Our electrical contractors keep asking for a wall-mounted busbar chamber: a locked steel box where one big feeder is shared out to smaller cables in plant rooms. No switches or fuses inside. It's 415 V, 50 Hz, three phases and neutral, 500 A in, and up to four outgoing ways of 200 A, 500 A together. The breaker upstream is a 36 kA type, so everything inside has to survive that. Work to IEC 61439 with 8 kV impulse. It lives indoors, -5 to 40 °C, IP42. We'd sell about 1,000 a year.

All cables are single-core with DIN 46235 lugs: up to 300 mm² on M12 for the feeder, 70 mm² on M10 for the ways. Earths are half those sections, on M12 and M8. The feeder may arrive from above or below; two ways leave upwards and two downwards. The chamber hangs on four M6 wall anchors, and has to fit a space 1,050 long, 470 high and 250 deep, not counting the cable glands. Two people lift it, so 45 kg at most without cables. Every current joint must be seen and tightened from the front, because the back is against a wall. With the door open, inspectors want to see the joints, but nobody should get a finger on live metal without using a tool first. The door opens at least 105 degrees, stays open by itself and takes a 50 N shove at its edge when it's fully open. It locks with the 8 mm square key that fitters carry.

We have the usual enclosure maker's works: punching, laser, folding, welding, paint, and a machine shop with saws, lathes and mills. Outside we can call on foundries, moulders, extruders, presswork, rubber and plastics converters, platers and the fastener trade.

---

**What the cables ask of the box**

Two things shape this chamber: stiff 300 mm² cables that may come from either side, and a short circuit. A 36 kA fault peaks at 2.1 × 36 = 75.6 kA. Parallel conductors then push each other with 0.2 × 75.6² / spacing, in N per mm: 15 N/mm between bars 75 apart, and 29 N/mm between outgoing cores 40 apart.

I set four bars parallel to the wall, one above the other at 75 pitch, so that every joint faces the door. Bars turned edge-on to the door would save height, but their broad faces would look up and down, where no spanner reaches from the front. They would also take the push in their weak direction, at five times the stress. Each bar is 50 × 10 in 6101-T6 aluminium, 730 long: 500 mm², so 1 A/mm² at most in the plain bar. Copper of that size adds 9 kg, which takes a box of about 37 kg past the 45 kg limit. Copper 50 × 6 would pass on mass, but flatwise it has only 36% of the section modulus, a loss that copper's higher yield doesn't make up for, and the terminals bend the bars flatwise.

A 300 mm² lug is 100 long. An outer bar's middle is only 89.5 from the nearer gland plate, so the lug can't stand there. Moving the plates out for the same free cable would make the box about 570 high against 470. Instead, each outer bar gets a riser that reaches 75 over its neighbour, and the inner bars get plain posts. All four feeder terminals then stand 37.5 from the middle, 164.5 or more from either plate. With lug and locknut in, over 55 of free cable remains.

The terminals step sideways from bar to bar, 70 for the feeder and 40 for the ways, so each core runs straight from its own gland. The gland plates are 2.5 mm aluminium over one long window in the steel. A separate steel hole round each single phase would heat up.

No post has a thread. The lug's bolt passes through lug, post and bar into a nut clinched in the bar's back, so one torque from the front clamps both contact faces. Fixed studs would also work from the front, but then a stiff cable has to be lifted over them. Two spring pins hold each post when its bolts are out.

**Holding the bars at 75.6 kA**

The longest run, from the feeder to the farthest terminal on L1, is 303 mm: 0.2 × 75.6² × 303 / 75 = 4.6 kN. On two supports 700 apart that gives about 150 MPa edgewise, against a yield of 170, with the terminals' pull still to add. A third support in the middle brings it below 15.2 × 350² / 8 / 4,140 = 56 MPa, even with both spans fully loaded. So there are three rails with four insulators each.

The insulators are short and stout, 40 high and 46 across flats, in BMC with brass inserts. A laminate strap ties the four middle heads together so that they share the force. The rail is an extruded aluminium hat with a 7 mm crown and 3.5 mm walls, because the crown is what keeps an insulator upright.

The riser feels 2,150 N sideways at its lug, 75 from the middle of its foot: a twist of 161 N·m. Two M10 screws at 40 N·m clamp with about 20 kN each, and friction of 0.2 at 31 mm from the middle holds 248 N·m. The push itself adds 1.1 kN a screw at right angles to the twist's 2.6, so each bears 2.8 of its 4 kN.

The outgoing cores can't be left loose at 29 N/mm. Two laminate combs, 10 thick, stand in the 25 mm gaps beside the outer bars, and every outgoing core that crosses a bar is tied into a slot.

The earth bar, 25 × 10, runs at half height behind the poles on four welded bosses. Beyond each end of the live bars it has a head with an M12 post and two M8 studs.

**A door that stays open, and a guard behind it**

The body is 1.6 mm steel, 900 × 400 × 200, with a lip round the opening that presses 1.6 into a 5 mm foam gasket. The hinge pins stand inside, 20 behind the rim's face. The door's edges turn back only 8, so that they pass the body's rounded corner by about 0.7 mm; edges of 10 would strike it. Edges that shallow don't keep a door of 886 × 386 flat, so two hat stiffeners and two braces form a ladder inside it.

A hook would hold the door, but someone has to set it. I use a friction stay: a 480 mm link from the lower stiffener to a brass slider in the lower rim angle. A 70 N wave spring pinches the angle between the slider's head and a nylon washer. The slot's end stops the door at 120 degrees. There the link's lever about the hinge is 136, so 50 N at the edge, 880 out, pulls the link with about 325 N.

Behind the door hang two clear polycarbonate shrouds, 4 thick. Each is held by four M6 nuts, so removing one takes a tool, and each comes straight out by its handle. They are 6 apart, and a ledge on each end wall leaves 11.4, less than a 12 mm finger.

**Making and building it**

At 1,000 a year the steelwork is laser cut, folded, welded and powder coated. That asks for plain bends, with one inside radius per thickness; only the hinge leaves are curled. Rails and risers start as extrusions, since neither shape folds from sheet. The 12,000 insulators a year justify a compression mould. Live bars and their posts are sawn, drilled or routed, and tinned; the earth bar is laser cut. Shrouds and combs are routed from sheet. Locks, clinch nuts, spring pins, sleeves, plugs, handles and fasteners are bought.

The body is welded complete, masked at its earthing faces and coated. Rails with their insulators go in first, then the earth bar, the combs, and the bars with sleeves and posts already on. Strap, risers and feeder bolts follow from the front. Then come the stay, the shrouds, the door with its earth lead, and the gland plates.

**Against the brief**

- Current: 1 A/mm² at most in the plain bars. I estimate 35 W of loss; temperature rise to be tested.
- 36 kA: to be tested. With the terminals' pull I estimate 113 MPa in the bars. The rail's crown is the weak spot: about 186 MPa, with peaks at its holes that may pass the yield of 240, so the rail needs a thicker crown or a stronger alloy before release. The rating also depends on the fitter tying the cores into the combs.
- IEC 61439, 8 kV: bars are 25 apart, and I reckon 19 to earth at the tightest place with lugs fitted. To be tested.
- Cables and lugs: met, with M12 and M10 for the live lugs, M12 and M8 for the earths, feeder from either side, two ways up and two down.
- Space: met, 946 × 419 × 218 over lugs, plugs and locks, against 1,050 × 470 × 250. Four 7 mm holes take the M6 anchors, whose hold in the wall must be worked out for 37 kg and 300 N of cable.
- Mass: I carry 32 kg as the estimate, but a piece-by-piece sum comes nearer 37, so the stated mass must be raised to 37. Under 45 either way; to be weighed.
- IP42, and -5 to 40 °C: to be tested.
- Joints seen and tightened from the front: met for every joint that carries the load, and the shrouds are clear. Three kinds of bonding joint are not: the door's earth lead is tightened from the side on the end wall, the gland plates' screws from above and below, and eight of the rails' twelve nuts sit behind the outer bars. This stays open: the buyer must say whether bonding counts, and if it does, these joints must move to where they can be seen and tightened from the front.
- Finger safety: to be tested with the probe. The openings at the shrouds' corners are larger than a finger, and rely on live metal being about 95 away. A firm push at a shroud's middle can bend it onto a 300 mm² lug's barrel; the sheet still insulates, but a stop or a thicker sheet must keep it off.
- Door: 120 degrees against 105, met, but the 0.7 mm at the body's corner is thin: paint and pin play can take more than half of it. Folding tolerances must be added up too, and the edges cut to 7 if they take the rest. 50 N at the stop: to be tested. The link sees only 11 MPa beside its pin hole, but the 1 mm stiffener that carries that pin is the weak spot, and its stress is still to be worked out. Short of the stop, the stay holds the door with only 5 to 10 N at the edge, so a strong draught may move it; to be tested, with a stronger wave spring if it does.
- Key: met, with two bought quarter-turn locks for the 8 mm square.
- 1,000 a year: met, it's about four a working day, and no process here is stretched by it.

design.py (build123d, millimetres) builds the pieces and their assembly, and ends with product, the parts list, where each made piece names the folder of its shop programs. Its other words: bodies: what moves as one, the first standing still; joins: how the copies of a body hold; joints: a tree, each at 0 in the pose drawn; after: joints that move first; holds_by: the pair that keeps a setting, or hand, or load; flexible: thin and springy; stops: copies that meet at the end of a range; loops: pins that close a linkage; order: each copy with the way it comes from, and how far; show: about six seconds of the product at work; stands: false if it is held, hung or bolted down; mounted: what a wall, door or bench holds; along: threaded on before the wire is fixed; carries: the load of its use; yearly: how many are made in a year; spec: the ratings, loads, sizes and flows of such a product; aside: pushed off its place meanwhile; tools: tool points with their payload; harnesses: wires and cables with their ends, holds and runs, cut to length. Part 1 of 3:

FILE: design.py
"""Wall-mounted busbar chamber, 415 V, 500 A, three phases and neutral.

x runs from the wall to the door, y along the bars, z up. Heights are counted from the middle of the box.
"""

import math

from build123d import *


# Stock; every inside bend radius is one thickness
SHEET = 1.6
THIN = 1  # ribs inside the door, and end ledges
PLATE = 3
FOLD = 2 * SHEET  # outside radius of a bend in sheet
SEAM = 0.2  # root gap at welded corners
# Seams and bend reliefs of body and door are welded shut and ground flush; no weld metal is drawn

# Body
HEIGHT = 400
DEPTH = 200
LENGTH = 900
RIM = 20
LIP = 8  # from the rim's rear face
RIM_REAR = DEPTH - SHEET
LIP_TIP = RIM_REAR + LIP
OPENING_Y = LENGTH / 2 - RIM
OPENING_Z = HEIGHT / 2 - RIM
END_INSIDE = LENGTH / 2 - SHEET
PANEL_FLANGE = 18  # top and bottom lap the back and the end walls
PANEL_Y = LENGTH / 2 - FOLD - SEAM  # where their long bends end
PANEL_RELIEF = SHEET  # beside their end flanges
ANGLE_LENGTH, ANGLE_WIDTH, ANGLE_HIGH = 856, 50.5, 10  # stiffens each long rim from behind
LEDGE, LEDGE_TAB = 14, 20  # its rear edge turns in to carry the shroud, with a tab at each stud
END_LEDGE_LENGTH, END_LEDGE, END_LEDGE_FLANGE = 284, 22, 12  # closes the gap between the shroud and each end wall

# Wall lugs
LUG_THICK = 2.5
LUG_WIDTH = 25
LUG_REACH = 23
LUG_LAP = 30  # welded behind the back
LUG_HOLE = 7  # M6 wall anchor, ISO 273 coarse
LUG_HOLE_OUT = 15
LUG_CLIP = 4
LUG_CORNER = 2

# Door
DOOR_INSET = 7
DOOR_EDGE = 8
LOCK_GRIP = 13  # from the door's face to the rim's rear face
DOOR_Y = LENGTH / 2 - DOOR_INSET
DOOR_Z = HEIGHT / 2 - DOOR_INSET
DOOR_FRONT = RIM_REAR + LOCK_GRIP
DOOR_INSIDE = DOOR_FRONT - SHEET
GASKET_WIDTH = 16
GASKET_THICK = 5  # soft semi-closed EPDM foam, 6 kPa at a third; the lip presses 1.6 into it with 0.03 N a mm
GASKET_Y, GASKET_Z = OPENING_Y + SHEET / 2, OPENING_Z + SHEET / 2  # its middle line follows the lip
STIFFENER_LENGTH = 770
STIFFENER_WIDTH = 74
STIFFENER_CROWN = 50
STIFFENER_HIGH = 20

# Concealed swan-neck hinges at the far end; a stiffener straddles each leaf's foot and butts against its neck
DOOR_SWING = 120
HINGE_X, HINGE_Y, HINGE_Z = 180, 437, 120
PIN_BORE, PIN_PLAY = 10, 0.3
PIN_D = PIN_BORE - PIN_PLAY
PIN_HEAD, PIN_HEAD_HIGH = 14, 2
PIN_TAIL = 2
CLIP_GROOVE, CLIP_D, CLIP_THICK = 8, 16, 1  # DIN 6799
CLIP_GROOVE_WIDE = 1.05  # DIN 6799
CLIP_PLAY = 0.6
LEAF_WIDTH, LEAF_THICK = 40, 5
LEAF_BACK, LEAF_NECK = 22, 36  # behind and beside the pin, so that the neck passes the lip
LEAF_FOOT = 70
LEAF_CURL = 270
LEAF_PLAY = 1  # between the bracket's ears
BRACKET_FRONT, BRACKET_REAR = 11, 25  # its web, behind the pin and in front of the shroud
BRACKET_EAR, BRACKET_EYE, BRACKET_CORNER = 14, 9, 1.5
BRACKET_HIGH = LEAF_WIDTH + LEAF_PLAY + 2 * PLATE
KNUCKLE = PIN_BORE / 2 + LEAF_THICK
LEAF_REACH = DOOR_INSIDE - HINGE_X
STIFFENER_Y = HINGE_Y - LEAF_NECK - LEAF_THICK - STIFFENER_LENGTH / 2

# Friction stay: a link from the lower stiffener to a sprung slider in the lower rim angle, whose slot ends the swing
STAY_X, STAY_Y = 172, 200  # its pin on the door
STAY_LENGTH, STAY_WIDTH = 480, 20
STAY_LUG_LENGTH, STAY_LUG_FOOT, STAY_LUG_CORNER = 80, 70, 8
STAY_LUG_REACH = DOOR_INSIDE - STIFFENER_HIGH - STAY_X
STAY_WASHER = (10.5, 20, 2)  # nylon, between link and lug
STAY_SLOT, SLIDER_PLAY = 12, 0.6  # with room for the powder coat
SLIDER_D, SLIDER_NECK = 18, STAY_SLOT - SLIDER_PLAY
SLIDER_HEAD = 2.5
FRICTION_WASHER = (13, 24, 2.5)  # nylon; the rim angle is pinched between it and the slider's head
STAY_SPRING = (13, 18, 3)  # bore, outside and fitted height
STAY_SPRING_FREE, STAY_SPRING_FORCE = 6.3, 70
STAY_LIFT = FRICTION_WASHER[2] + STAY_SPRING[2]
KEYHOLE, KEYHOLE_PAST = 19, 20  # the slider enters beyond its travel
STAY_Z = STAY_LIFT - OPENING_Z  # the link's underside
STAY_OPEN = Vector(HINGE_X, HINGE_Y) + Vector(STAY_X - HINGE_X, STAY_Y - HINGE_Y).rotate(Axis.Z, DOOR_SWING)
SLIDER_SHANK = STAY_LIFT + SHEET
SLIDER_LENGTH = SLIDER_SHANK + SLIDER_HEAD
SLIDER_SHUT = STAY_Y - STAY_LENGTH
SLIDER_OPEN = STAY_OPEN.Y - math.sqrt(STAY_LENGTH**2 - (STAY_OPEN.X - STAY_X) ** 2)

# Door braces make a ladder of the stiffeners; one stands over the stay's lug, so that the stay can't twist the lower stiffener
BRACE_LENGTH = 2 * HINGE_Z - STIFFENER_CROWN
BRACE_COPE, BRACE_COPE_HIGH = 13, 3  # its ends step over the stiffeners' brims

# Cam locks: quarter-turn enclosure latches M22 x 1.5, each in line with a stiffener
LOCK_Y, LOCK_Z = -396, HINGE_Z
LOCK_TURN = 90
LOCK_D, LOCK_PITCH, LOCK_FLATS, LOCK_LENGTH = 22, 1.5, 20, 18
LOCK_HOLE, LOCK_HOLE_FLATS = 22.5, 20.2  # the trade's cut-out for quarter-turn latches
LOCK_PLAY = 0.2
LOCK_HEAD, LOCK_HEAD_HIGH = 28, 4.5
LOCK_PLUG, LOCK_COLLAR, LOCK_COLLAR_HIGH = 16, 18, 3
LOCK_NUT, LOCK_NUT_HIGH = 27, 4
KEY_SQUARE, KEY_WELL, KEY_DEEP = 8, 14.5, 7
CAM_LENGTH, CAM_WIDTH, CAM_THICK, CAM_CRANK = 45, 19, 4, 13
CAM_RAMP, CAM_RAMP_HIGH = 7, 2.5  # draws the door onto its gasket
CAM_SQUARE = 8  # drives the cam
CAM_SCREW, CAM_SCREW_LENGTH = 6, 8
CAM_THREAD_DEEP, CAM_WASHER = 10, 1
CAM_ROOT = LOCK_LENGTH + LOCK_PLAY

# Support rails: an extruded hat, whose thick crown holds the insulators upright in a short circuit
RAIL_Y = 350  # one in the middle, and one at each end outside the live cables' lanes
RAIL_LENGTH, RAIL_WIDTH, RAIL_CROWN, RAIL_HIGH = 290, 92, 46, 15
RAIL_WALL, RAIL_TOP = 3.5, 7
RAIL_CORNER = 1
RAIL_STUDS = (68, 266)
RAIL_STUD_HOLE = 10  # clears the stud's flange
RAIL_FRONT = SHEET + RAIL_HIGH

# Standoff insulators
INSULATOR_HIGH, INSULATOR_FLATS, INSULATOR_BAND = 40, 46, 12  # short and stout, for the force of a short circuit
INSULATOR_FACE, INSULATOR_ROOT = 40, 44
DRAFT = 1
INSERT_FLATS, INSERT_LENGTH = 17, 17
INSERT_NECK, INSERT_NECK_AT, INSERT_NECK_WIDE = 13, 8, 4  # anchors it in the resin
INSERT_THREAD, INSERT_THREAD_DEEP = 8, 13
INSERT_DRILL_DEEP = 14.9

# A strap ties the heads of the four middle insulators together, so that they share the force of a short circuit
STRAP_WIDTH, STRAP_THICK, STRAP_END = 24, 8, 16

# Bars and terminals: every bolt of a current joint is tightened from the front. A post has no thread:
# the lug's own bolt passes through lug, post and bar into a steel nut that is clinched into the bar's back.
BAR_WIDTH, BAR_THICK = 50, 10
BAR_LENGTH, BAR_CORNER, BAR_PITCH = 730, 1, 75
BAR_SLOT = 14  # lets the bar grow
BAR_REAR = RAIL_FRONT + INSULATOR_HIGH
BAR_FRONT = BAR_REAR + BAR_THICK
POLES = (1.5, 0.5, -0.5, -1.5)  # L1, L2, L3 and N, in pitches above the middle
FEEDER, OUTGOING = 12, 10  # M12 at 45 N m and M10 at 28 N m, for DIN 46235 lugs with holes of 13 and 10.5
WAY_Y = 238
WAYS = ((-WAY_Y, OUTGOING), (0, FEEDER), (WAY_Y, OUTGOING))
LANE = {FEEDER: 70, OUTGOING: 40}  # from cable to cable
WAY_LANES = {FEEDER: (0,), OUTGOING: (-0.5, 0.5)}  # one terminal for the feeder; one each for ways below and above
TERMINAL_BOLT = {FEEDER: 70, OUTGOING: 60}  # with a lug under it, each passes its nut by two threads or more
POST = {FEEDER: (40, 40, 30), OUTGOING: (64, 25, 25)}  # along, across and high; a post lifts its lugs clear of the next bar
DOWEL, DOWEL_LENGTH, DOWEL_WALL, DOWEL_SLIT = 3, 12, 0.6, 0.36  # spring pins ISO 8752; two keep each post in place with its bolts out
DOWEL_PITCH = {FEEDER: 30, OUTGOING: 14}
DOWEL_DEEP = DOWEL_LENGTH / 2
NUT_SEAT_DEEP = 3.5  # for a clinch nut's shank
SLEEVE_WALL, SLEEVE_MARGIN = 0.5, 3
SLEEVE_GRIP = 0.05  # shrunk on

# On the outer bars the feeder's terminal is a riser. It reaches over the next bar, so that a lug 100 long has room from either gland plate.
RISER_REACH = BAR_PITCH
RISER_WIDTH, RISER_HIGH = 35, 45
RISER_FOOT, RISER_SEAT = 40, 44  # lengths of its faces for the bar and for the lug's palm
RISER_GAP, RISER_ARM = 25, 15  # air under the arm, and the arm's thickness
RISER_FLANGE, RISER_FLANGE_THICK, RISER_ROOT = 88, 10, 1
RISER_BOLT = 35  # with a lug under it, it has 1.5 diameters of thread in the seat
JOINT, JOINT_SCREW, JOINT_PITCH = 10, 40, 62  # M10 at 40 N m, one on each side of the cable, where a key reaches it

# Cable combs stand in the gaps beside the outer bars. Every outgoing core that crosses a bar lies in a slot of one,
# which takes its sideways force in a short circuit; a tie through the hole behind the slot keeps it there.
COMB_Z, COMB_THICK = BAR_PITCH, 10
COMB_SLOT, COMB_TIE = 18, 5  # for 70 mm2 cable or its lug's barrel
COMB_LANES = (LANE[OUTGOING], 0, len(POLES) + 1, 1)  # pitches and counts
COMB_HEAD, COMB_HEAD_REAR, COMB_FRONT = 208, 73, 112  # length of each slotted head, and its edges from the wall
COMB_SPINE = (48, 66)  # from the wall: it joins the heads behind the strap
COMB_LEG, COMB_FOOT, COMB_BOLT_X = 26, 6, 20
COMB_CORNER, COMB_CHAMFER = 4, 1
COMB_BRACKET, COMB_BRACKET_FOOT, COMB_BRACKET_CORNER = 30, 20, 3

# Gland plates, top and bottom: each single-core cable enters in line with its terminal
GLAND_X, GLAND_Y = 92.5, 10  # the upper plate's middle; it reaches further at the end that takes the feeder's earth
LIVE_ROW, RISER_ROW = {FEEDER: 112, OUTGOING: 100}, 127  # from the wall: live cables pass in front of the bars
EARTH_ROW = {FEEDER: 93, OUTGOING: 48}  # from the wall: earths pass beyond the bars' ends
GLAND_PLATE, GLAND_THICK = (175, 868), 2.5
GLAND_WINDOW = (133, 842)
GLAND_CORNER = 6
WINDOW_CORNER = 25  # spreads the cables' weight into the panel
GLAND_SCREWS = (153, 134, 2, 7)  # pitches and counts
GLAND_GASKET, GLAND_GASKET_FITTED = 3, 2  # as cut and as squeezed
GLAND_SPACER = (6.4, 12, GLAND_GASKET_FITTED)  # a stop at each screw, which also earths the plate
SPACER_GRIP = 0.5  # the foam keeps the spacers when the plate is off
LIVE_GLAND = {FEEDER: 40, OUTGOING: 25}  # EN 60423, for cables of 240 to 300 mm2 and of 70 mm2
EARTH_GLAND = {FEEDER: 32, OUTGOING: 25}  # EN 60423, for earths of half those sections
GLAND_PLAY, GLAND_PITCH = 0.3, 1.5
PLUG_HEAD, PLUG_HEAD_HIGH, PLUG_THREAD = {40: 46, 32: 38, 25: 30}, 5, 12
LOCKNUT_FLATS, LOCKNUT_HIGH = {40: 50, 32: 41, 25: 32}, {40: 7, 32: 7, 25: 6}
GLAND_UNDER = HEIGHT / 2 + GLAND_GASKET_FITTED
GLAND_OVER = GLAND_UNDER + GLAND_THICK

# Shrouds: two clear panels side by side, each with a handle. They hang on studs of the rim angles' ledges,
# and come straight out through the opening, over the stay and past the hinges.
SHROUD, SHROUD_GAP = (412, 320), 6
SHROUD_THICK, SHROUD_CORNER = 4, 3
SHROUD_STUDS = (300, 300, 2, 2)  # pitches and counts
SHROUD_HOLE = 8.5  # clears the stud's flange, with room for the plastic to grow
SHROUD_PITCH = SHROUD[0] + SHROUD_GAP
SHROUD_REAR = RIM_REAR - ANGLE_WIDTH
LEDGE_STUD = OPENING_Z - SHROUD_STUDS[1] / 2  # from the rim angle's face
LEDGE_TABS = [(i * SHROUD_PITCH + j * SHROUD_STUDS[0]) / 2 for i in (-1, 1) for j in (-1, 1)]
HANDLE_PITCH, HANDLE_HIGH, HANDLE_D, HANDLE_BEND, HANDLE_THREAD_DEEP = 96, 33, 12, 12, 10
HANDLE_SCREWS = (HANDLE_PITCH, 0, 2, 1)

# Earthing: a bar at half height, behind the poles, with a head beyond each end of them.
# A head is screwed to two welded bosses, and has a post M12 for the feeder's earth and two studs M8 for the outgoing ones.
EARTH = 8
EARTH_BAR_WIDTH, EARTH_BAR_LENGTH = 25, 850  # half a phase bar's section
EARTH_HEAD, EARTH_CORNER = (50, 92), 5
EARTH_LANE = {FEEDER: 406, OUTGOING: 387}
EARTH_PITCH = 68  # between the studs of a head, and between its bosses
EARTH_POST_FLATS, EARTH_POST_HIGH = 30, 55
EARTH_DOWELS, EARTH_DOWEL_DEEP = (24, 0, 2, 1), 7  # blind in the bar, which stays whole round the clinch nut
BOSS_Y, BOSS_D, BOSS_HIGH = 412, 22, RAIL_HIGH

# Studs M6 for the door's earth lead
BOND_BODY = (170, 60)  # x, z inside the far end wall
BOND_DOOR = (395, -60)  # y, z inside the door
RING_THICK = 1  # the lead's ring terminal

# Standard parts, by thread
PITCH = {6: 1, 8: 1.25, 10: 1.5, 12: 1.75}
TAP_DRILL = {6: 5, 8: 6.8, 10: 8.5, 12: 10.2}
DRILL_POINT = 140
CLEARANCE = {6: 6.6, 8: 9, 10: 11, 12: 13}  # ISO 273
FLATS = {6: 10, 8: 13, 10: 16, 12: 18}
HEAD_HIGH = {6: 4, 8: 5.3, 10: 6.4, 12: 7.5}  # ISO 4017
NUT_HIGH = {6: 5.2, 8: 6.8}  # ISO 4032
WASHER = {6: (6.4, 12, 1.6), 8: (8.4, 16, 1.6)}  # ISO 7089: bore, outside, thickness
LARGE_WASHER = {6: (6.4, 18, 1.6), 8: (8.4, 24, 2)}  # ISO 7093
THICK_WASHER = {10: (10.5, 25, 4), 12: (13, 30, 6)}  # DIN 7349
SPRING_WASHER = {6: (6.1, 11.8, 1.6), 8: (8.1, 14.8, 2)}  # DIN 127 B
CONICAL_WASHER = {8: (8.4, 18, 2), 10: (10.5, 23, 2.5), 12: (13, 29, 3)}  # DIN 6796, pressed flat
SCREW, SCREW_LENGTH, SCREW_HEAD, SCREW_HEAD_HIGH = 6, 12, 12, 4.6  # ISO 7045
CLINCH_D, CLINCH_HIGH, CLINCH_SHANK, CLINCH_SHANK_DEEP = 11.1, 4.3, 8.75, 1.4
CLINCH_CAP, CLINCH_LENGTH, CLINCH_THREAD_DEEP = 7.8, 12.7, 7.8  # its closed end
BAR_NUT = {10: (17.4, 7.5), 12: (20.6, 8.5)}  # self-clinching: outside and height
BAR_NUT_SHANK, BAR_NUT_SHANK_DEEP = {10: 14, 12: 17}, 3
FLANGE_NUT_D, FLANGE_NUT_EDGE, FLANGE_NUT_HIGH = 14.2, 1.1, 6  # DIN 6923 M6
CAP_HEAD, CAP_KEY, CAP_KEY_DEEP = 16, 8, 5.5  # ISO 4762 M10
STUD_FLANGE, STUD_FLANGE_HIGH, STUD_NECK = {6: 7.5, 8: 9}, 1, 2  # ISO 13918 PT
RAIL_STUD, BOND_STUD, SHROUD_STUD = 16, 20, 16  # lengths
RAIL_SCREW, BAR_SCREW, STRAP_SCREW, COMB_BOLT = 20, 25, 35, 25  # lengths
EARTH_BOLT, BOSS_SCREW, MAIN_EARTH_BOLT = 30, 25, 90  # lengths
TIP = 0.6  # lead-in chamfer
EDGE_BREAK = 0.3  # at the mouths of holes and on turned edges
HEXAGON_CHAMFER = 30  # degrees

STAY_GRIP = 2 * PLATE + STAY_WASHER[2]  # link, washer and lug
MIDDLE = GLAND_OVER + PLUG_HEAD_HIGH  # the lower plugs stand on z = 0
UP = (Align.CENTER, Align.CENTER, Align.MIN)
DOWN = (Align.CENTER, Align.CENTER, Align.MAX)
FLIP = Rot(180, 0, 0)


def folded(points, thickness):
    """Section of a sheet with square bends. One face runs through the points; the metal lies to its left."""
    line = [Vector(*p) for p in points]
    ways = [(b - a).normalized() for a, b in zip(line, line[1:])]
    left = [Vector(), *(Vector(-w.Y, w.X) * thickness for w in ways), Vector()]
    other = [p + a + b for p, a, b in zip(line, left, left[1:])]
    with BuildSketch(mode=Mode.PRIVATE) as section:
        Polygon(*line, *other[::-1], align=None)
        for near, far, a, b in zip(line[1:], other[1:], ways, ways[1:]):
            inner, outer = (far, near) if a.cross(b).Z > 0 else (near, far)
            fillet(section.vertices().sort_by_distance(inner)[0], thickness)
            fillet(section.vertices().sort_by_distance(outer)[0], 2 * thickness)
    return section.sketch


def hat(width, crown, high, thickness):
    """A hat section that stands on its brims."""
    half = [(width / 2, 0), (crown / 2 - thickness, 0), (crown / 2 - thickness, high - thickness)]
    return [*((-x, y) for x, y in half), *half[::-1]]


def channel(tips, web, half):
    return [(tips, -half), (web, -half), (web, half), (tips, half)]


END_WALL = [(LIP_TIP, OPENING_Y + SHEET), (DEPTH, OPENING_Y + SHEET), (DEPTH, LENGTH / 2), (0, LENGTH / 2)]
WRAPPER_SECTION = [*END_WALL, *((x, -y) for x, y in END_WALL[::-1])]
PANEL_SECTION = [(LIP_TIP, SHEET - RIM), (DEPTH, SHEET - RIM), (DEPTH, 0), (SHEET, 0), (SHEET, -PANEL_FLANGE)]
PANEL_ENDS = [(END_INSIDE, -PANEL_FLANGE), (END_INSIDE, 0), (-END_INSIDE, 0), (-END_INSIDE, -PANEL_FLANGE)]
ANGLE_SECTION = [(-ANGLE_WIDTH, -LEDGE), (-ANGLE_WIDTH, 0), (0, 0), (0, ANGLE_HIGH)]
END_LEDGE_SECTION = [(0, END_LEDGE), (0, 0), (END_LEDGE_FLANGE, 0)]
COMB_BRACKET_SECTION = [(0, COMB_BRACKET_FOOT), (0, 0), (COMB_BRACKET, 0)]
STAY_LUG_SECTION = [(-STAY_WIDTH / 2, 0), (STAY_LUG_REACH, 0), (STAY_LUG_REACH, STAY_LUG_FOOT)]
STIFFENER_SECTION = hat(STIFFENER_WIDTH, STIFFENER_CROWN, STIFFENER_HIGH, THIN)
RAIL_SIDE = [(RAIL_CROWN / 2 - RAIL_WALL, RAIL_HIGH - RAIL_TOP), (RAIL_CROWN / 2 - RAIL_WALL, 0), (RAIL_WIDTH / 2, 0),
             (RAIL_WIDTH / 2, RAIL_WALL), (RAIL_CROWN / 2, RAIL_WALL), (RAIL_CROWN / 2, RAIL_HIGH)]
RAIL_SECTION = [*RAIL_SIDE, *((-x, y) for x, y in RAIL_SIDE[::-1])]
BRACKET_SECTION = channel(-BRACKET_EAR, END_INSIDE - HINGE_Y, BRACKET_HIGH / 2)
LEAF_SECTION = [(LEAF_REACH, -LEAF_FOOT), (LEAF_REACH, -LEAF_NECK), (-LEAF_BACK, -LEAF_NECK), (-LEAF_BACK, -KNUCKLE), (0, -KNUCKLE)]


def tapped(thread, deep, drilled):
    """Half section of a countersunk, blind tapped hole that runs up from the origin."""
    major, core = thread / 2, TAP_DRILL[thread] / 2
    point = core / math.tan(math.radians(DRILL_POINT / 2))
    return [(0, 0), (major + EDGE_BREAK, 0), (major, EDGE_BREAK), (major, deep), (core, deep), (core, drilled), (0, drilled + point)]


def hexagon(flats, high, square_foot=False):
    """A hexagon on z = 0 with its corners turned off, at both ends or at the top alone."""
    outside = flats * 0.6
    drop = (outside - flats / 2) * math.tan(math.radians(HEXAGON_CHAMFER))
    foot = [(outside, 0)] if square_foot else [(flats / 2, 0), (outside, drop)]
    with BuildPart(mode=Mode.PRIVATE) as head:
        with BuildSketch():
            RegularPolygon(flats / 2, 6, major_radius=False)
        extrude(amount=high)
        with BuildSketch(Plane.XZ):
            Polygon((0, 0), *foot, (outside, high - drop), (flats / 2, high), (0, high), align=None)
        revolve(axis=Axis.Z, mode=Mode.INTERSECT)
    return head.part


def terminals(pole):
    """Place along the bar and thread of each way's terminal. They step sideways from pole to pole, so that every cable has a free lane."""
    return [(y - pole * LANE[size], size) for y, size in WAYS]


def on_riser(pole, size):
    return size == FEEDER and abs(pole) == POLES[0]


def risers(pole):
    return [y for y, size in terminals(pole) if on_riser(pole, size)]


def posts(pole, thread):
    return [y for y, size in terminals(pole) if size == thread and not on_riser(pole, size)]


def bolt_holes(pole, thread):
    """Places on the bar of its bolts with that thread."""
    lugs = [y + lane * LANE[thread] for y in posts(pole, thread) for lane in WAY_LANES[thread]]
    joints = [y + j * JOINT_PITCH / 2 for y in risers(pole) for j in (-1, 1) if thread == JOINT]
    return [(y, 0) for y in sorted(lugs + joints)]


def dowel_holes(pole):
    return sorted((y + j * pitch / 2, 0) for size, pitch in DOWEL_PITCH.items() for y in posts(pole, size) for j in (-1, 1))


def gland_holes():
    """Place on the upper plate and thread of each gland: for each way four live cables and an earth. Turned over, it serves below."""
    live = [(RISER_ROW if on_riser(pole, size) else LIVE_ROW[size], y + WAY_LANES[size][-1] * LANE[size], LIVE_GLAND[size])
            for pole in POLES for y, size in terminals(pole)]
    earths = [(EARTH_ROW[size], math.copysign(EARTH_LANE[size], y), EARTH_GLAND[size]) for y, size in WAYS]
    return [(x - GLAND_X, y - GLAND_Y, thread) for x, y, thread in live + earths]


EARTH_STUDS = (2 * EARTH_LANE[OUTGOING], EARTH_PITCH, 2, 2)  # pitches and counts, on the earth bar
EARTH_FIXINGS = (2 * BOSS_Y, EARTH_PITCH, 2, 2)
EARTH_MAINS = (2 * EARTH_LANE[FEEDER], 0, 2, 1)
COMB_TIE_X = (COMB_HEAD_REAR + LIVE_ROW[OUTGOING] - COMB_SLOT / 2) / 2


# ---------------------------------------------------------------- body


def make_wrapper():
    """Back and both end walls in one sheet, each end with its rim and sealing lip."""
    with BuildPart() as wrapper:
        with BuildSketch():
            add(folded(WRAPPER_SECTION, SHEET))
        extrude(amount=HEIGHT / 2, both=True)
        with BuildSketch(Plane.YZ.offset(RIM_REAR)):  # mitres of the rim
            Polygon(
                (OPENING_Y, OPENING_Z - SEAM),
                (OPENING_Y + FOLD, OPENING_Z - SEAM),
                (OPENING_Y + FOLD, OPENING_Z + FOLD - SEAM),
                (LENGTH / 2 - FOLD, HEIGHT / 2 - FOLD - SEAM),
                (LENGTH / 2 - FOLD, HEIGHT / 2),
                (OPENING_Y, HEIGHT / 2),
                align=None,
            )
            mirror(about=Plane.YZ)
            mirror(about=Plane.XZ)
        extrude(amount=LIP, dir=(1, 0, 0), mode=Mode.SUBTRACT)
    return wrapper.part


def make_panel():
    """Top or bottom of the body, a pan that lies flush in the wrapper; its outer face is z = 0."""
    deck = DEPTH - SHEET - 2 * FOLD
    with BuildPart() as panel:
        with BuildSketch(Plane.XZ):
            add(folded(PANEL_SECTION, SHEET))
        extrude(amount=PANEL_Y, both=True)
        with BuildSketch():  # notches for the end flanges and their reliefs
            with Locations((SHEET + FOLD, END_INSIDE - FOLD - PANEL_RELIEF / 2)):
                Rectangle(deck, FOLD, align=Align.MIN)
            mirror(about=Plane.XZ)
        extrude(amount=SHEET, dir=(0, 0, -1), mode=Mode.SUBTRACT)
        with BuildSketch(Plane.YZ.offset(SHEET + FOLD + PANEL_RELIEF)):
            add(folded(PANEL_ENDS, SHEET))
        extrude(amount=deck - 2 * PANEL_RELIEF, dir=(1, 0, 0))
        with BuildSketch(Plane.YZ.offset(RIM_REAR)):  # mitres of the rim
            Polygon(
                (OPENING_Y + FOLD - SEAM, -RIM),
                (PANEL_Y, -RIM),
                (PANEL_Y, -FOLD),
                (OPENING_Y + FOLD - SEAM, FOLD - RIM),
                align=None,
            )
            mirror(about=Plane.YZ)
        extrude(amount=LIP, dir=(1, 0, 0), mode=Mode.SUBTRACT)
        with BuildSketch():  # cable window and seats of the clinch nuts
            with Locations((GLAND_X, GLAND_Y)):
                RectangleRounded(*GLAND_WINDOW, WINDOW_CORNER)
                with GridLocations(*GLAND_SCREWS):
                    Circle(CLINCH_SHANK / 2)
        extrude(amount=-SHEET, mode=Mode.SUBTRACT)
    return panel.part


def stay_slot():
    """The slider's track and its keyhole, along y of the rim angle, which lies turned over at the bottom."""
    stop, keyhole = SLIDER_PLAY / 2 - SLIDER_OPEN, KEYHOLE_PAST - SLIDER_SHUT
    with BuildSketch(mode=Mode.PRIVATE) as slot:
        with Locations((0, (stop + keyhole) / 2)):
            SlotCenterToCenter(keyhole - stop, STAY_SLOT, rotation=90)
        with Locations((0, keyhole)):
            Circle(KEYHOLE / 2)
    return slot.sketch


def make_rim_angle():
    """Welded behind a long rim, it stiffens it and carries the shroud, and the lower one is the stay's track; its heel is the y axis."""
    slot, ledge = stay_slot(), Plane.YZ.offset(-ANGLE_WIDTH).shift_origin((-ANGLE_WIDTH, 0, -LEDGE_STUD))
    with BuildPart() as angle:
        with BuildSketch(Plane.XZ):
            add(folded(ANGLE_SECTION, SHEET))
        extrude(amount=ANGLE_LENGTH / 2, both=True)
        with BuildSketch(ledge):
            with Locations(*((y, 0) for y in LEDGE_TABS)):
                Circle(LEDGE_TAB / 2)
                Rectangle(LEDGE_TAB, LEDGE_STUD - LEDGE, align=(Align.CENTER, Align.MIN))
        extrude(amount=-SHEET)
        with BuildSketch():
            with Locations((STAY_X - RIM_REAR, 0)):
                add(slot)
        extrude(amount=SHEET, mode=Mode.SUBTRACT)
    return angle.part


def make_end_ledge():
    """An angle inside an end wall, level with the shrouds' rear faces; its heel is the z axis."""
    with BuildPart() as ledge:
        with BuildSketch():
            add(folded(END_LEDGE_SECTION, THIN))
        extrude(amount=END_LEDGE_LENGTH / 2, both=True)
        fillet(ledge.edges().filter_by(Axis.X).group_by(Axis.Y)[-1], SHROUD_CORNER)
    return ledge.part


def make_wall_lug():
    """The origin is the body's corner; x points away from the end wall."""
    with BuildPart() as lug:
        with BuildSketch() as outline:
            with Locations((LUG_REACH, 0)):
                Rectangle(LUG_REACH + LUG_LAP, LUG_WIDTH, align=Align.MAX)
            chamfer(outline.vertices().sort_by_distance((LUG_REACH, 0))[0], LUG_CLIP)
            fillet(outline.vertices(), LUG_CORNER)
            with Locations((LUG_HOLE_OUT, -LUG_WIDTH / 2)):
                Circle(LUG_HOLE / 2, mode=Mode.SUBTRACT)
        extrude(amount=LUG_THICK / 2, both=True)
    return lug.part


# ---------------------------------------------------------------- door


def lock_hole():
    with BuildSketch(mode=Mode.PRIVATE) as hole:
        Circle(LOCK_HOLE / 2)
        Rectangle(LOCK_HOLE_FLATS, LOCK_HOLE_FLATS, mode=Mode.INTERSECT)
    return hole.sketch


def make_door():
    """A shallow tray; its front lies on x = 0. The end edges cover the long ones at the corners."""
    hole = lock_hole()
    with BuildPart() as door:
        with BuildSketch():
            add(folded(channel(-DOOR_EDGE, 0, DOOR_Y), SHEET))
        extrude(amount=DOOR_Z, both=True)
        with Locations((0, 0, DOOR_Z), (0, 0, -DOOR_Z)):
            Box(2 * FOLD, 2 * (DOOR_Y - FOLD), 2 * FOLD, mode=Mode.SUBTRACT)
        for share in (0, 0.25, 0.5, 0.75, 1):  # the blank's mitre winds round the bend
            outward = Vector(1, 0, 0).rotate(Axis.Z, 90 * share)
            with BuildSketch(Plane((-FOLD, DOOR_Y - FOLD, DOOR_Z - (1 - share) * FOLD), outward, outward.cross(Vector(0, 0, 1)))):
                with Locations((SHEET / 2, 0)):
                    Rectangle(FOLD, 2 * FOLD, align=Align.MIN)
        mitre = loft(mode=Mode.PRIVATE)
        mitres = [mitre, mitre.mirror(Plane.XY)]
        add([*mitres, *(m.mirror(Plane.XZ) for m in mitres)], mode=Mode.SUBTRACT)
        with BuildSketch(Plane.XZ):
            add(folded(channel(-DOOR_EDGE, 0, DOOR_Z), SHEET))
        extrude(amount=DOOR_Y - FOLD, both=True)
        with BuildSketch(Plane.YZ.offset(-DOOR_EDGE)):
            with GridLocations(0, 2 * DOOR_Z - SHEET, 1, 2):
                Rectangle(2 * (DOOR_Y - SHEET - SEAM), SHEET)
        extrude(amount=DOOR_EDGE - FOLD)
        with BuildSketch(Plane.YZ):  # cut-outs for the locks
            with Locations((LOCK_Y, LOCK_Z), (LOCK_Y, -LOCK_Z)):
                add(hole)
        extrude(amount=-SHEET, mode=Mode.SUBTRACT)
    return door.part


def make_door_stiffener():
    with BuildPart() as stiffener:
        with BuildSketch(Plane.YZ):
            add(folded(STIFFENER_SECTION, THIN))
        extrude(amount=STIFFENER_LENGTH / 2, both=True)
    return stiffener.part


def make_door_brace():
    """The stiffeners' section, coped at both ends to butt against their flanks."""
    with BuildPart() as brace:
        with BuildSketch(Plane.YZ):
            add(folded(STIFFENER_SECTION, THIN))
        extrude(amount=BRACE_LENGTH / 2, both=True)
        with BuildSketch():
            with GridLocations(BRACE_LENGTH - BRACE_COPE, 0, 2, 1):
                Rectangle(BRACE_COPE, STIFFENER_WIDTH)
        extrude(amount=BRACE_COPE_HIGH, mode=Mode.SUBTRACT)
    return brace.part


def foam_strip(length):
    with BuildPart() as strip:
        with BuildSketch(Plane.YZ):
            Rectangle(GASKET_WIDTH, GASKET_THICK, align=(Align.CENTER, Align.MIN))
        extrude(amount=length / 2, both=True)
    return strip.part


def make_door_gasket():
    """Along the top and the bottom; it covers the ends of the upright strips, so that drips meet no joint."""
    return foam_strip(2 * GASKET_Y + GASKET_WIDTH)


def make_door_end_gasket():
    return foam_strip(2 * GASKET_Z - GASKET_WIDTH)


def make_hinge_leaf():
    """A swan neck that reaches round the rim from the pin, which is the z axis, to the door."""
    with BuildPart() as leaf:
        with BuildSketch():
            Circle(KNUCKLE)
            Circle(PIN_BORE / 2, mode=Mode.SUBTRACT)
            Rectangle(KNUCKLE, KNUCKLE, align=Align.MAX, mode=Mode.SUBTRACT)
            add(folded(LEAF_SECTION, LEAF_THICK))
        extrude(amount=LEAF_WIDTH / 2, both=True)
    return leaf.part


def bracket_nose():
    """What an ear has in front of the web: the pin's eye, and a tip that butts against the rim."""
    tip = RIM_REAR - HINGE_X
    with BuildSketch(mode=Mode.PRIVATE) as nose:
        Polygon((-BRACKET_FRONT, 0), (-BRACKET_FRONT, -BRACKET_EAR), (tip, -BRACKET_EYE), (tip, BRACKET_EYE),
                (-BRACKET_EYE, BRACKET_EYE), (-BRACKET_EYE, 0), align=None)
        fillet(nose.vertices().filter_by_position(Axis.X, -BRACKET_EYE, tip), BRACKET_CORNER)
        Circle(PIN_BORE / 2, mode=Mode.SUBTRACT)
    return nose.sketch


def make_hinge_bracket():
    """A channel in the corner between end wall and rim; the pin is the z axis."""
    top = BRACKET_HIGH / 2
    with BuildPart() as bracket:
        with BuildSketch(Plane.YZ.offset(-BRACKET_REAR)):
            add(folded(BRACKET_SECTION, PLATE))
        extrude(amount=BRACKET_REAR - BRACKET_FRONT)
        with BuildSketch(Plane.XY.offset(-top), Plane.XY.offset(top - PLATE)):
            add(bracket_nose())
        extrude(amount=PLATE)
    return bracket.part


def pin_length(grip):
    return grip + CLIP_PLAY + CLIP_THICK + PIN_TAIL


def headed_pin(grip):
    with BuildPart() as pin:
        Cylinder(PIN_HEAD / 2, PIN_HEAD_HIGH, align=UP)
        Cylinder(PIN_D / 2, pin_length(grip), align=DOWN)
        ends = pin.edges().filter_by(GeomType.CIRCLE).sort_by(Axis.Z)
        chamfer([ends[0], ends[-1]], TIP)
        with BuildSketch(Plane.XY.offset(-grip - CLIP_PLAY)):  # DIN 6799 groove
            Circle(PIN_D / 2)
            Circle(CLIP_GROOVE / 2, mode=Mode.SUBTRACT)
        extrude(amount=-CLIP_GROOVE_WIDE, mode=Mode.SUBTRACT)
    return pin.part


def make_hinge_pin():
    return headed_pin(BRACKET_HIGH)


def make_stay_pin():
    return headed_pin(STAY_GRIP)


def make_stay_link():
    """The pin on the door is the z axis; the slider is screwed under the other end."""
    with BuildPart() as link:
        with BuildSketch():
            with Locations((STAY_LENGTH / 2, 0)):
                SlotCenterToCenter(STAY_LENGTH, STAY_WIDTH)
            Circle(PIN_BORE / 2, mode=Mode.SUBTRACT)
            with Locations((STAY_LENGTH, 0)):
                Circle(CLEARANCE[SCREW] / 2, mode=Mode.SUBTRACT)
        extrude(amount=PLATE)
    return link.part


def make_stay_lug():
    """An angle that hangs from the crown of the lower stiffener; the stay's pin is the z axis."""
    with BuildPart() as lug:
        with BuildSketch(Plane.XZ):
            add(folded(STAY_LUG_SECTION, PLATE))
        extrude(amount=STAY_LUG_LENGTH / 2, both=True)
        fillet(lug.edges().filter_by(Axis.Z).group_by(Axis.X)[0], STAY_LUG_CORNER)
        fillet(lug.edges().filter_by(Axis.X).group_by(Axis.Z)[-1], STAY_LUG_CORNER)
        Hole(PIN_BORE / 2)
    return lug.part


def make_stay_slider():
    """A headed bush under the link; its neck runs in the rim angle's slot, and the spring draws its head against the angle."""
    with BuildPart() as slider:
        Cylinder(SLIDER_NECK / 2, SLIDER_SHANK, align=DOWN)
        with Locations((0, 0, -SLIDER_SHANK)):
            Cylinder(SLIDER_D / 2, SLIDER_HEAD, align=DOWN)
        Hole(SCREW / 2)
        ends = slider.edges().filter_by(GeomType.CIRCLE).group_by(Axis.Z)
        chamfer(ends[0] + ends[-1], EDGE_BREAK)
    return slider.part


# ---------------------------------------------------------------- bars and their supports


def make_support_rail():
    with BuildPart() as rail:
        with BuildSketch(Plane.XZ) as profile:
            Polygon(*RAIL_SECTION, align=None)
            fillet(profile.vertices(), RAIL_CORNER)
        extrude(amount=RAIL_LENGTH / 2, both=True)
        with BuildSketch():
            with GridLocations(*RAIL_STUDS, 2, 2):
                Circle(RAIL_STUD_HOLE / 2)
            with GridLocations(0, BAR_PITCH, 1, len(POLES)):
                Circle(CLEARANCE[INSERT_THREAD] / 2)
        extrude(amount=RAIL_HIGH, mode=Mode.SUBTRACT)
    return rail.part


def insert_blank():
    """The insert's outside: a hexagon against turning, with a neck against pulling out."""
    with BuildPart(mode=Mode.PRIVATE) as blank:
        add(hexagon(INSERT_FLATS, INSERT_LENGTH, square_foot=True))
        with BuildSketch(Plane.XY.offset(INSERT_NECK_AT)):
            Circle(INSERT_FLATS)
            Circle(INSERT_NECK / 2, mode=Mode.SUBTRACT)
        extrude(amount=INSERT_NECK_WIDE, mode=Mode.SUBTRACT)
    return blank.part


def make_insert():
    with BuildPart() as insert:
        add(insert_blank())
        with BuildSketch(Plane.XZ):
            Polygon(*tapped(INSERT_THREAD, INSERT_THREAD_DEEP, INSERT_DRILL_DEEP), align=None)
        revolve(axis=Axis.Z, mode=Mode.SUBTRACT)
    return insert.part


def make_insulator():
    """Two cones and an octagonal band for the spanner, parted at z = 0."""
    with BuildPart() as insulator:
        with Locations((0, 0, -INSULATOR_HIGH / 2)):
            Cone(INSULATOR_FACE / 2, INSULATOR_ROOT / 2, (INSULATOR_HIGH - INSULATOR_BAND) / 2, align=UP)
        with BuildSketch():
            RegularPolygon(INSULATOR_FLATS / 2, 8, major_radius=False, rotation=22.5)
        extrude(amount=-INSULATOR_BAND / 2, taper=DRAFT)
        with Locations((0, 0, -INSULATOR_HIGH / 2)):
            add(insert_blank(), mode=Mode.SUBTRACT)
        mirror(about=Plane.XY)
    return insulator.part


def mouths(part):
    """The edges of all holes through a flat piece."""
    return [edge for face in part.faces().filter_by(Plane.XY) for wire in face.inner_wires() for edge in wire.edges()]


def bar(pole):
    """Extruded bar along x, its rear face on z = 0."""
    with BuildPart() as flat:
        with BuildSketch(Plane.YZ):
            RectangleRounded(BAR_WIDTH, BAR_THICK, BAR_CORNER, align=(Align.CENTER, Align.MIN))
        extrude(amount=BAR_LENGTH / 2, both=True)
        with BuildSketch():
            with GridLocations(RAIL_Y, 0, 3, 1):
                SlotOverall(BAR_SLOT, CLEARANCE[INSERT_THREAD])
            for size in BAR_NUT:
                for at in bolt_holes(pole, size):
                    with Locations(at):
                        Circle(CLEARANCE[size] / 2)
        extrude(amount=BAR_THICK, mode=Mode.SUBTRACT)
        chamfer(mouths(flat.part), EDGE_BREAK)
        with BuildSketch():  # seats of the clinch nuts, left sharp
            for size, shank in BAR_NUT_SHANK.items():
                for at in bolt_holes(pole, size):
                    with Locations(at):
                        Circle(shank / 2)
        extrude(amount=NUT_SEAT_DEEP, mode=Mode.SUBTRACT)
        with Locations(*dowel_holes(pole)):
            Hole(DOWEL / 2)
    return flat.part


def make_outer_bar():
    """L1 and, turned end for end, the neutral."""
    return bar(POLES[0])


def make_inner_bar():
    """L2 and, turned end for end, L3."""
    return bar(POLES[1])


def make_bar_strap():
    with BuildPart() as strap:
        Box(2 * (POLES[0] * BAR_PITCH + STRAP_END), STRAP_WIDTH, STRAP_THICK, align=UP)
        with GridLocations(BAR_PITCH, 0, len(POLES), 1):
            Hole(CLEARANCE[INSERT_THREAD] / 2)
    return strap.part


def riser_section(stock=0):
    """An extruded tee that stands on its flange, with so much stock on both contact faces."""
    with BuildSketch(mode=Mode.PRIVATE) as tee:
        with Locations((0, -stock)):
            Rectangle(RISER_FLANGE, RISER_FLANGE_THICK + stock, align=(Align.CENTER, Align.MIN))
            Rectangle(RISER_WIDTH, RISER_HIGH + 2 * stock, align=(Align.CENTER, Align.MIN))
        fillet(tee.vertices().group_by(Axis.Y)[1], RISER_ROOT)
    return tee.sketch


def make_feeder_riser():
    """Its foot stands on the bar at the origin; the lug's seat stands above its back, which the barrel passes over."""
    heel, back = RISER_FOOT / 2, RISER_GAP + RISER_ARM
    step, tip = RISER_REACH - RISER_SEAT / 2, RISER_REACH + RISER_SEAT / 2
    with BuildPart() as riser:
        with BuildSketch(Plane.YZ.offset(-heel)):
            add(riser_section())
        extrude(amount=heel + tip)
        with BuildSketch(Plane.XZ):
            with Locations((heel, 0)):
                Rectangle(tip - heel, RISER_GAP, align=Align.MIN)
            with Locations((-heel, back)):
                Rectangle(heel + step, RISER_HIGH - back, align=Align.MIN)
        extrude(amount=RISER_FLANGE / 2, both=True, mode=Mode.SUBTRACT)
        with Locations((RISER_REACH, 0, RISER_HIGH)):
            Hole(FEEDER / 2)
        chamfer(mouths(riser.part), EDGE_BREAK)
        with Locations(FLIP), GridLocations(0, JOINT_PITCH, 1, 2):
            CounterSinkHole(CLEARANCE[JOINT] / 2, CLEARANCE[JOINT] / 2 + EDGE_BREAK, counter_sink_angle=90)
    return riser.part


def post(size):
    """A length of flat bar on z = 0, with a plain hole for each lug's bolt and two blind ones for its dowels."""
    along, across, high = POST[size]
    with BuildPart() as spacer:
        with BuildSketch(Plane.YZ):
            RectangleRounded(across, high, BAR_CORNER, align=(Align.CENTER, Align.MIN))
        extrude(amount=along / 2, both=True)
        with Locations(*((lane * LANE[size], 0) for lane in WAY_LANES[size])):
            Hole(CLEARANCE[size] / 2)
        chamfer(mouths(spacer.part), EDGE_BREAK)
        with Locations(FLIP), GridLocations(DOWEL_PITCH[size], 0, 2, 1):
            Hole(DOWEL / 2, DOWEL_DEEP)
    return spacer.part


def make_outgoing_post():
    """A twin: one seat for a cable from above, and one for a cable from below."""
    return post(OUTGOING)


def make_feeder_post():
    return post(FEEDER)


def make_earth_post():
    with BuildPart() as spacer:
        add(hexagon(EARTH_POST_FLATS, EARTH_POST_HIGH))
        Hole(CLEARANCE[FEEDER] / 2)
        chamfer(mouths(spacer.part), EDGE_BREAK)
        with Locations(FLIP), GridLocations(*EARTH_DOWELS):
            Hole(DOWEL / 2, DOWEL_DEEP)
    return spacer.part


def earth_bar_outline():
    """A web that passes between the insulators, with a head at each end."""
    with BuildSketch(mode=Mode.PRIVATE) as outline:
        Rectangle(EARTH_BAR_LENGTH, EARTH_BAR_WIDTH)
        with GridLocations(EARTH_BAR_LENGTH - EARTH_HEAD[0], 0, 2, 1):
            Rectangle(*EARTH_HEAD)
        fillet(outline.vertices(), EARTH_CORNER)
    return outline.sketch


def make_earth_bar():
    """Its rear face is z = 0. The bolts for the outgoing earths are screwed through from behind, and stand as studs."""
    with BuildPart() as flat:
        extrude(earth_bar_outline(), BAR_THICK)
        for grid, d in ((EARTH_FIXINGS, CLEARANCE[EARTH]), (EARTH_STUDS, EARTH)):
            with Locations((0, 0, BAR_THICK)), GridLocations(*grid):
                CounterSinkHole(d / 2, d / 2 + EDGE_BREAK, counter_sink_angle=90)
        with Locations((0, 0, BAR_THICK)), GridLocations(*EARTH_MAINS):
            Hole(BAR_NUT_SHANK[FEEDER] / 2)
            with GridLocations(*EARTH_DOWELS):
                Hole(DOWEL / 2, EARTH_DOWEL_DEEP)
    return flat.part


def make_earth_boss():
    """Welded all round to the back wall; the earth bar lies on its bare, greased face."""
    with BuildPart() as boss:
        Cylinder(BOSS_D / 2, BOSS_HIGH, align=UP)
        Hole(EARTH / 2)
        chamfer(boss.edges().filter_by(GeomType.CIRCLE), EDGE_BREAK)
    return boss.part

# ---------------------------------------------------------------- cable entries and shroud


def comb_outline():
    """x runs along the bars, and y from the wall."""
    rear, front = COMB_SPINE
    inner, outer = WAY_Y - COMB_HEAD / 2, WAY_Y + COMB_HEAD / 2
    knee = inner + front - rear
    leg = [(WAY_Y + j * COMB_LEG / 2, y) for j, y in ((-1, COMB_HEAD_REAR), (-1, COMB_FOOT), (1, COMB_FOOT), (1, COMB_HEAD_REAR))]
    half = [(knee, rear), (knee + COMB_HEAD_REAR - rear, COMB_HEAD_REAR), *leg, (outer, COMB_HEAD_REAR), (outer, COMB_FRONT), (inner, COMB_FRONT), (inner, front)]
    with BuildSketch(mode=Mode.PRIVATE) as outline:
        Polygon(*half, *((-x, y) for x, y in half[::-1]), align=None)
        fillet(outline.vertices().filter_by_position(Axis.Y, 0, COMB_HEAD_REAR), COMB_CORNER)
        with Locations((-WAY_Y, COMB_FRONT), (WAY_Y, COMB_FRONT)), GridLocations(*COMB_LANES):
            SlotCenterToCenter(2 * (COMB_FRONT - LIVE_ROW[OUTGOING]), COMB_SLOT, rotation=90, mode=Mode.SUBTRACT)
        fillet(outline.vertices().group_by(Axis.Y)[-1], COMB_CORNER)
    return outline.sketch


def make_cable_comb():
    with BuildPart() as comb:
        extrude(comb_outline(), COMB_THICK)
        chamfer(comb.faces().filter_by(Plane.XY).edges(), COMB_CHAMFER)
        with Locations((-WAY_Y, COMB_TIE_X), (WAY_Y, COMB_TIE_X)), GridLocations(*COMB_LANES):
            Hole(COMB_TIE / 2)
        with Locations((-WAY_Y, COMB_BOLT_X), (WAY_Y, COMB_BOLT_X)):
            Hole(CLEARANCE[SCREW] / 2)
    return comb.part


def make_comb_bracket():
    """An angle whose foot is welded to the back wall at x = 0; a leg of the comb is bolted to its face z = 0."""
    with BuildPart() as bracket:
        with BuildSketch(Plane.XZ):
            add(folded(COMB_BRACKET_SECTION, PLATE))
        extrude(amount=COMB_BRACKET / 2, both=True)
        fillet(bracket.edges().filter_by(Axis.Z).group_by(Axis.X)[-1], COMB_BRACKET_CORNER)
        fillet(bracket.edges().filter_by(Axis.X).group_by(Axis.Z)[-1], COMB_BRACKET_CORNER)
        with Locations((COMB_BOLT_X - SHEET, 0)):
            Hole(CLEARANCE[SCREW] / 2)
    return bracket.part


def make_gland_plate():
    with BuildPart() as plate:
        with BuildSketch():
            RectangleRounded(*GLAND_PLATE, GLAND_CORNER)
            with GridLocations(*GLAND_SCREWS):
                Circle(CLEARANCE[SCREW] / 2, mode=Mode.SUBTRACT)
            for x, y, size in gland_holes():  # gland holes M40, M32 and M25, EN 60423
                with Locations((x, y)):
                    Circle((size + GLAND_PLAY) / 2, mode=Mode.SUBTRACT)
        extrude(amount=GLAND_THICK)
    return plate.part


def make_gland_gasket():
    with BuildPart() as gasket:
        with BuildSketch():
            RectangleRounded(*GLAND_PLATE, GLAND_CORNER)
            RectangleRounded(*GLAND_WINDOW, WINDOW_CORNER, mode=Mode.SUBTRACT)
            with GridLocations(*GLAND_SCREWS):
                Circle((GLAND_SPACER[1] - SPACER_GRIP) / 2, mode=Mode.SUBTRACT)
        extrude(amount=GLAND_GASKET)
    return gasket.part


def make_shroud():
    """Its rear face is z = 0."""
    with BuildPart() as shroud:
        with BuildSketch():
            RectangleRounded(*SHROUD, SHROUD_CORNER)
            with GridLocations(*SHROUD_STUDS):
                Circle(SHROUD_HOLE / 2, mode=Mode.SUBTRACT)
            with GridLocations(*HANDLE_SCREWS):
                Circle(CLEARANCE[SCREW] / 2, mode=Mode.SUBTRACT)
        extrude(amount=SHROUD_THICK)
    return shroud.part


# ---------------------------------------------------------------- bought parts


def covered(cover):
    """The section of a bar with a cover of that thickness."""
    with BuildSketch(mode=Mode.PRIVATE) as section:
        with Locations((0, BAR_THICK / 2)):
            RectangleRounded(BAR_WIDTH + 2 * cover, BAR_THICK + 2 * cover, BAR_CORNER + cover)
    return section.sketch


def make_sleeve(pole):
    """Heat-shrink sleeve, trimmed away at the terminals and supports."""
    with BuildPart() as sleeve:
        with BuildSketch(Plane.YZ):
            add(covered(SLEEVE_WALL))
            add(covered(-SLEEVE_GRIP / 2), mode=Mode.SUBTRACT)
        extrude(amount=BAR_LENGTH / 2, both=True)
        with BuildSketch(Plane.XY.offset(-SLEEVE_WALL)):
            with GridLocations(RAIL_Y, 0, 3, 1):
                Circle(INSULATOR_FACE / 2 + SLEEVE_MARGIN)
            for y, size in terminals(pole):
                along, across = (RISER_FLANGE, RISER_FOOT) if on_riser(pole, size) else POST[size][:2]
                with Locations((y, 0)):
                    RectangleRounded(along + 2 * SLEEVE_MARGIN, across + 2 * SLEEVE_MARGIN, SLEEVE_MARGIN)
        extrude(amount=BAR_THICK + 2 * SLEEVE_WALL, mode=Mode.SUBTRACT)
    return sleeve.part


def make_bolt(size, length):
    with BuildPart() as bolt:
        Cylinder(size / 2, length, align=DOWN)
        chamfer(bolt.edges().sort_by(Axis.Z)[0], TIP)
        add(hexagon(FLATS[size], HEAD_HIGH[size]))
    return bolt.part


def make_nut(size):
    with BuildPart() as nut:
        add(hexagon(FLATS[size], NUT_HIGH[size]))
        Hole(size / 2)
    return nut.part


def make_cap_screw():
    with BuildPart() as screw:
        Cylinder(CAP_HEAD / 2, JOINT, align=UP)
        Cylinder(JOINT / 2, JOINT_SCREW, align=DOWN)
        ends = screw.edges().filter_by(GeomType.CIRCLE).sort_by(Axis.Z)
        chamfer([ends[0], ends[-1]], TIP)
        with BuildSketch(Plane.XY.offset(JOINT)):
            RegularPolygon(CAP_KEY / 2, 6, major_radius=False)
        extrude(amount=-CAP_KEY_DEEP, mode=Mode.SUBTRACT)
    return screw.part


def make_flange_nut():
    with BuildPart() as nut:
        add(hexagon(FLATS[SCREW], FLANGE_NUT_HIGH, square_foot=True))
        Cylinder(FLANGE_NUT_D / 2, FLANGE_NUT_EDGE, align=UP)
        Hole(SCREW / 2)
    return nut.part


def make_bar_nut(size):
    outside, high = BAR_NUT[size]
    with BuildPart() as nut:
        Cylinder(outside / 2, high, align=UP)
        Cylinder(BAR_NUT_SHANK[size] / 2, BAR_NUT_SHANK_DEEP, align=DOWN)
        chamfer(nut.edges().sort_by(Axis.Z)[-1], TIP)
        Hole(size / 2)
    return nut.part


def make_spring_pin():
    """Closed, as it sits in its holes."""
    with BuildPart() as pin:
        with Locations((0, 0, -DOWEL_LENGTH / 2)):
            Cylinder(DOWEL / 2, DOWEL_LENGTH)
            chamfer(pin.edges().filter_by(GeomType.CIRCLE), TIP, DOWEL_WALL / 2)
            Cylinder(DOWEL / 2 - DOWEL_WALL, DOWEL_LENGTH, mode=Mode.SUBTRACT)
        with Locations((0, -DOWEL / 2, -DOWEL_LENGTH / 2)):
            Box(DOWEL_SLIT, DOWEL, DOWEL_LENGTH, mode=Mode.SUBTRACT)
    return pin.part


def make_shroud_handle():
    half, top = HANDLE_PITCH / 2, HANDLE_HIGH - HANDLE_D / 2
    with BuildPart() as handle:
        with BuildLine(Plane.XZ):
            FilletPolyline((-half, 0), (-half, top), (half, top), (half, 0), radius=HANDLE_BEND)
        with BuildSketch(), Locations((-half, 0)):
            Circle(HANDLE_D / 2)
        sweep()
        with Locations(FLIP), GridLocations(*HANDLE_SCREWS):
            Hole(SCREW / 2, HANDLE_THREAD_DEEP)
    return handle.part


def make_washer(bore, outside, thick):
    with BuildPart() as washer:
        Cylinder(outside / 2, thick, align=UP)
        Hole(bore / 2)
    return washer.part


def make_spring_washer(size):
    """Pressed flat, as under a tightened nut."""
    bore, outside, thick = SPRING_WASHER[size]
    with BuildPart() as washer:
        Cylinder(outside / 2, thick, align=UP)
        Hole(bore / 2)
        with Locations(Location((outside / 2, 0, thick / 2), (30, 0, 0))):
            Box(outside, thick / 4, 4 * thick, mode=Mode.SUBTRACT)
    return washer.part


def make_screw():
    with BuildPart() as screw:
        Cylinder(SCREW_HEAD / 2, SCREW_HEAD_HIGH, align=UP)
        fillet(screw.edges().sort_by(Axis.Z)[-1], 0.55 * SCREW_HEAD_HIGH)
        Cylinder(SCREW / 2, SCREW_LENGTH, align=DOWN)
        chamfer(screw.edges().sort_by(Axis.Z)[0], TIP)
        for plane in (Plane.XZ, Plane.YZ):  # cross recess
            with BuildSketch(plane):
                with Locations((0, SCREW_HEAD_HIGH)):
                    Trapezoid(SCREW, SCREW / 2, 60, rotation=180, align=(Align.CENTER, Align.MIN))
            extrude(amount=SCREW / 10, both=True, mode=Mode.SUBTRACT)
    return screw.part


def make_clinch_nut():
    """Closed at its inner end, so that neither a drip nor too long a screw gets into the box."""
    with BuildPart() as nut:
        Cylinder(CLINCH_D / 2, CLINCH_HIGH, align=UP)
        with Locations((0, 0, -CLINCH_SHANK_DEEP)):
            Cylinder(CLINCH_SHANK / 2, CLINCH_SHANK_DEEP, align=UP)
            Cylinder(CLINCH_CAP / 2, CLINCH_LENGTH, align=UP)
            Cylinder(SCREW / 2, CLINCH_THREAD_DEEP, align=UP, mode=Mode.SUBTRACT)
    return nut.part


def make_stud(size, length):
    with BuildPart() as stud:
        Cylinder(STUD_FLANGE[size] / 2, STUD_FLANGE_HIGH, align=UP)
        Cylinder(size / 2 - PITCH[size] / 3, STUD_NECK, align=UP)
        with Locations((0, 0, STUD_NECK)):
            Cylinder(size / 2, length - STUD_NECK, align=UP)
        chamfer(stud.edges().sort_by(Axis.Z)[-1], TIP)
    return stud.part


def make_pin_clip():
    with BuildPart() as clip:
        with BuildSketch():
            Circle(CLIP_D / 2)
            Circle(CLIP_GROOVE / 2, mode=Mode.SUBTRACT)
            Rectangle(CLIP_D, 0.8 * CLIP_GROOVE, align=(Align.MIN, Align.CENTER), mode=Mode.SUBTRACT)
        extrude(amount=CLIP_THICK)
    return clip.part
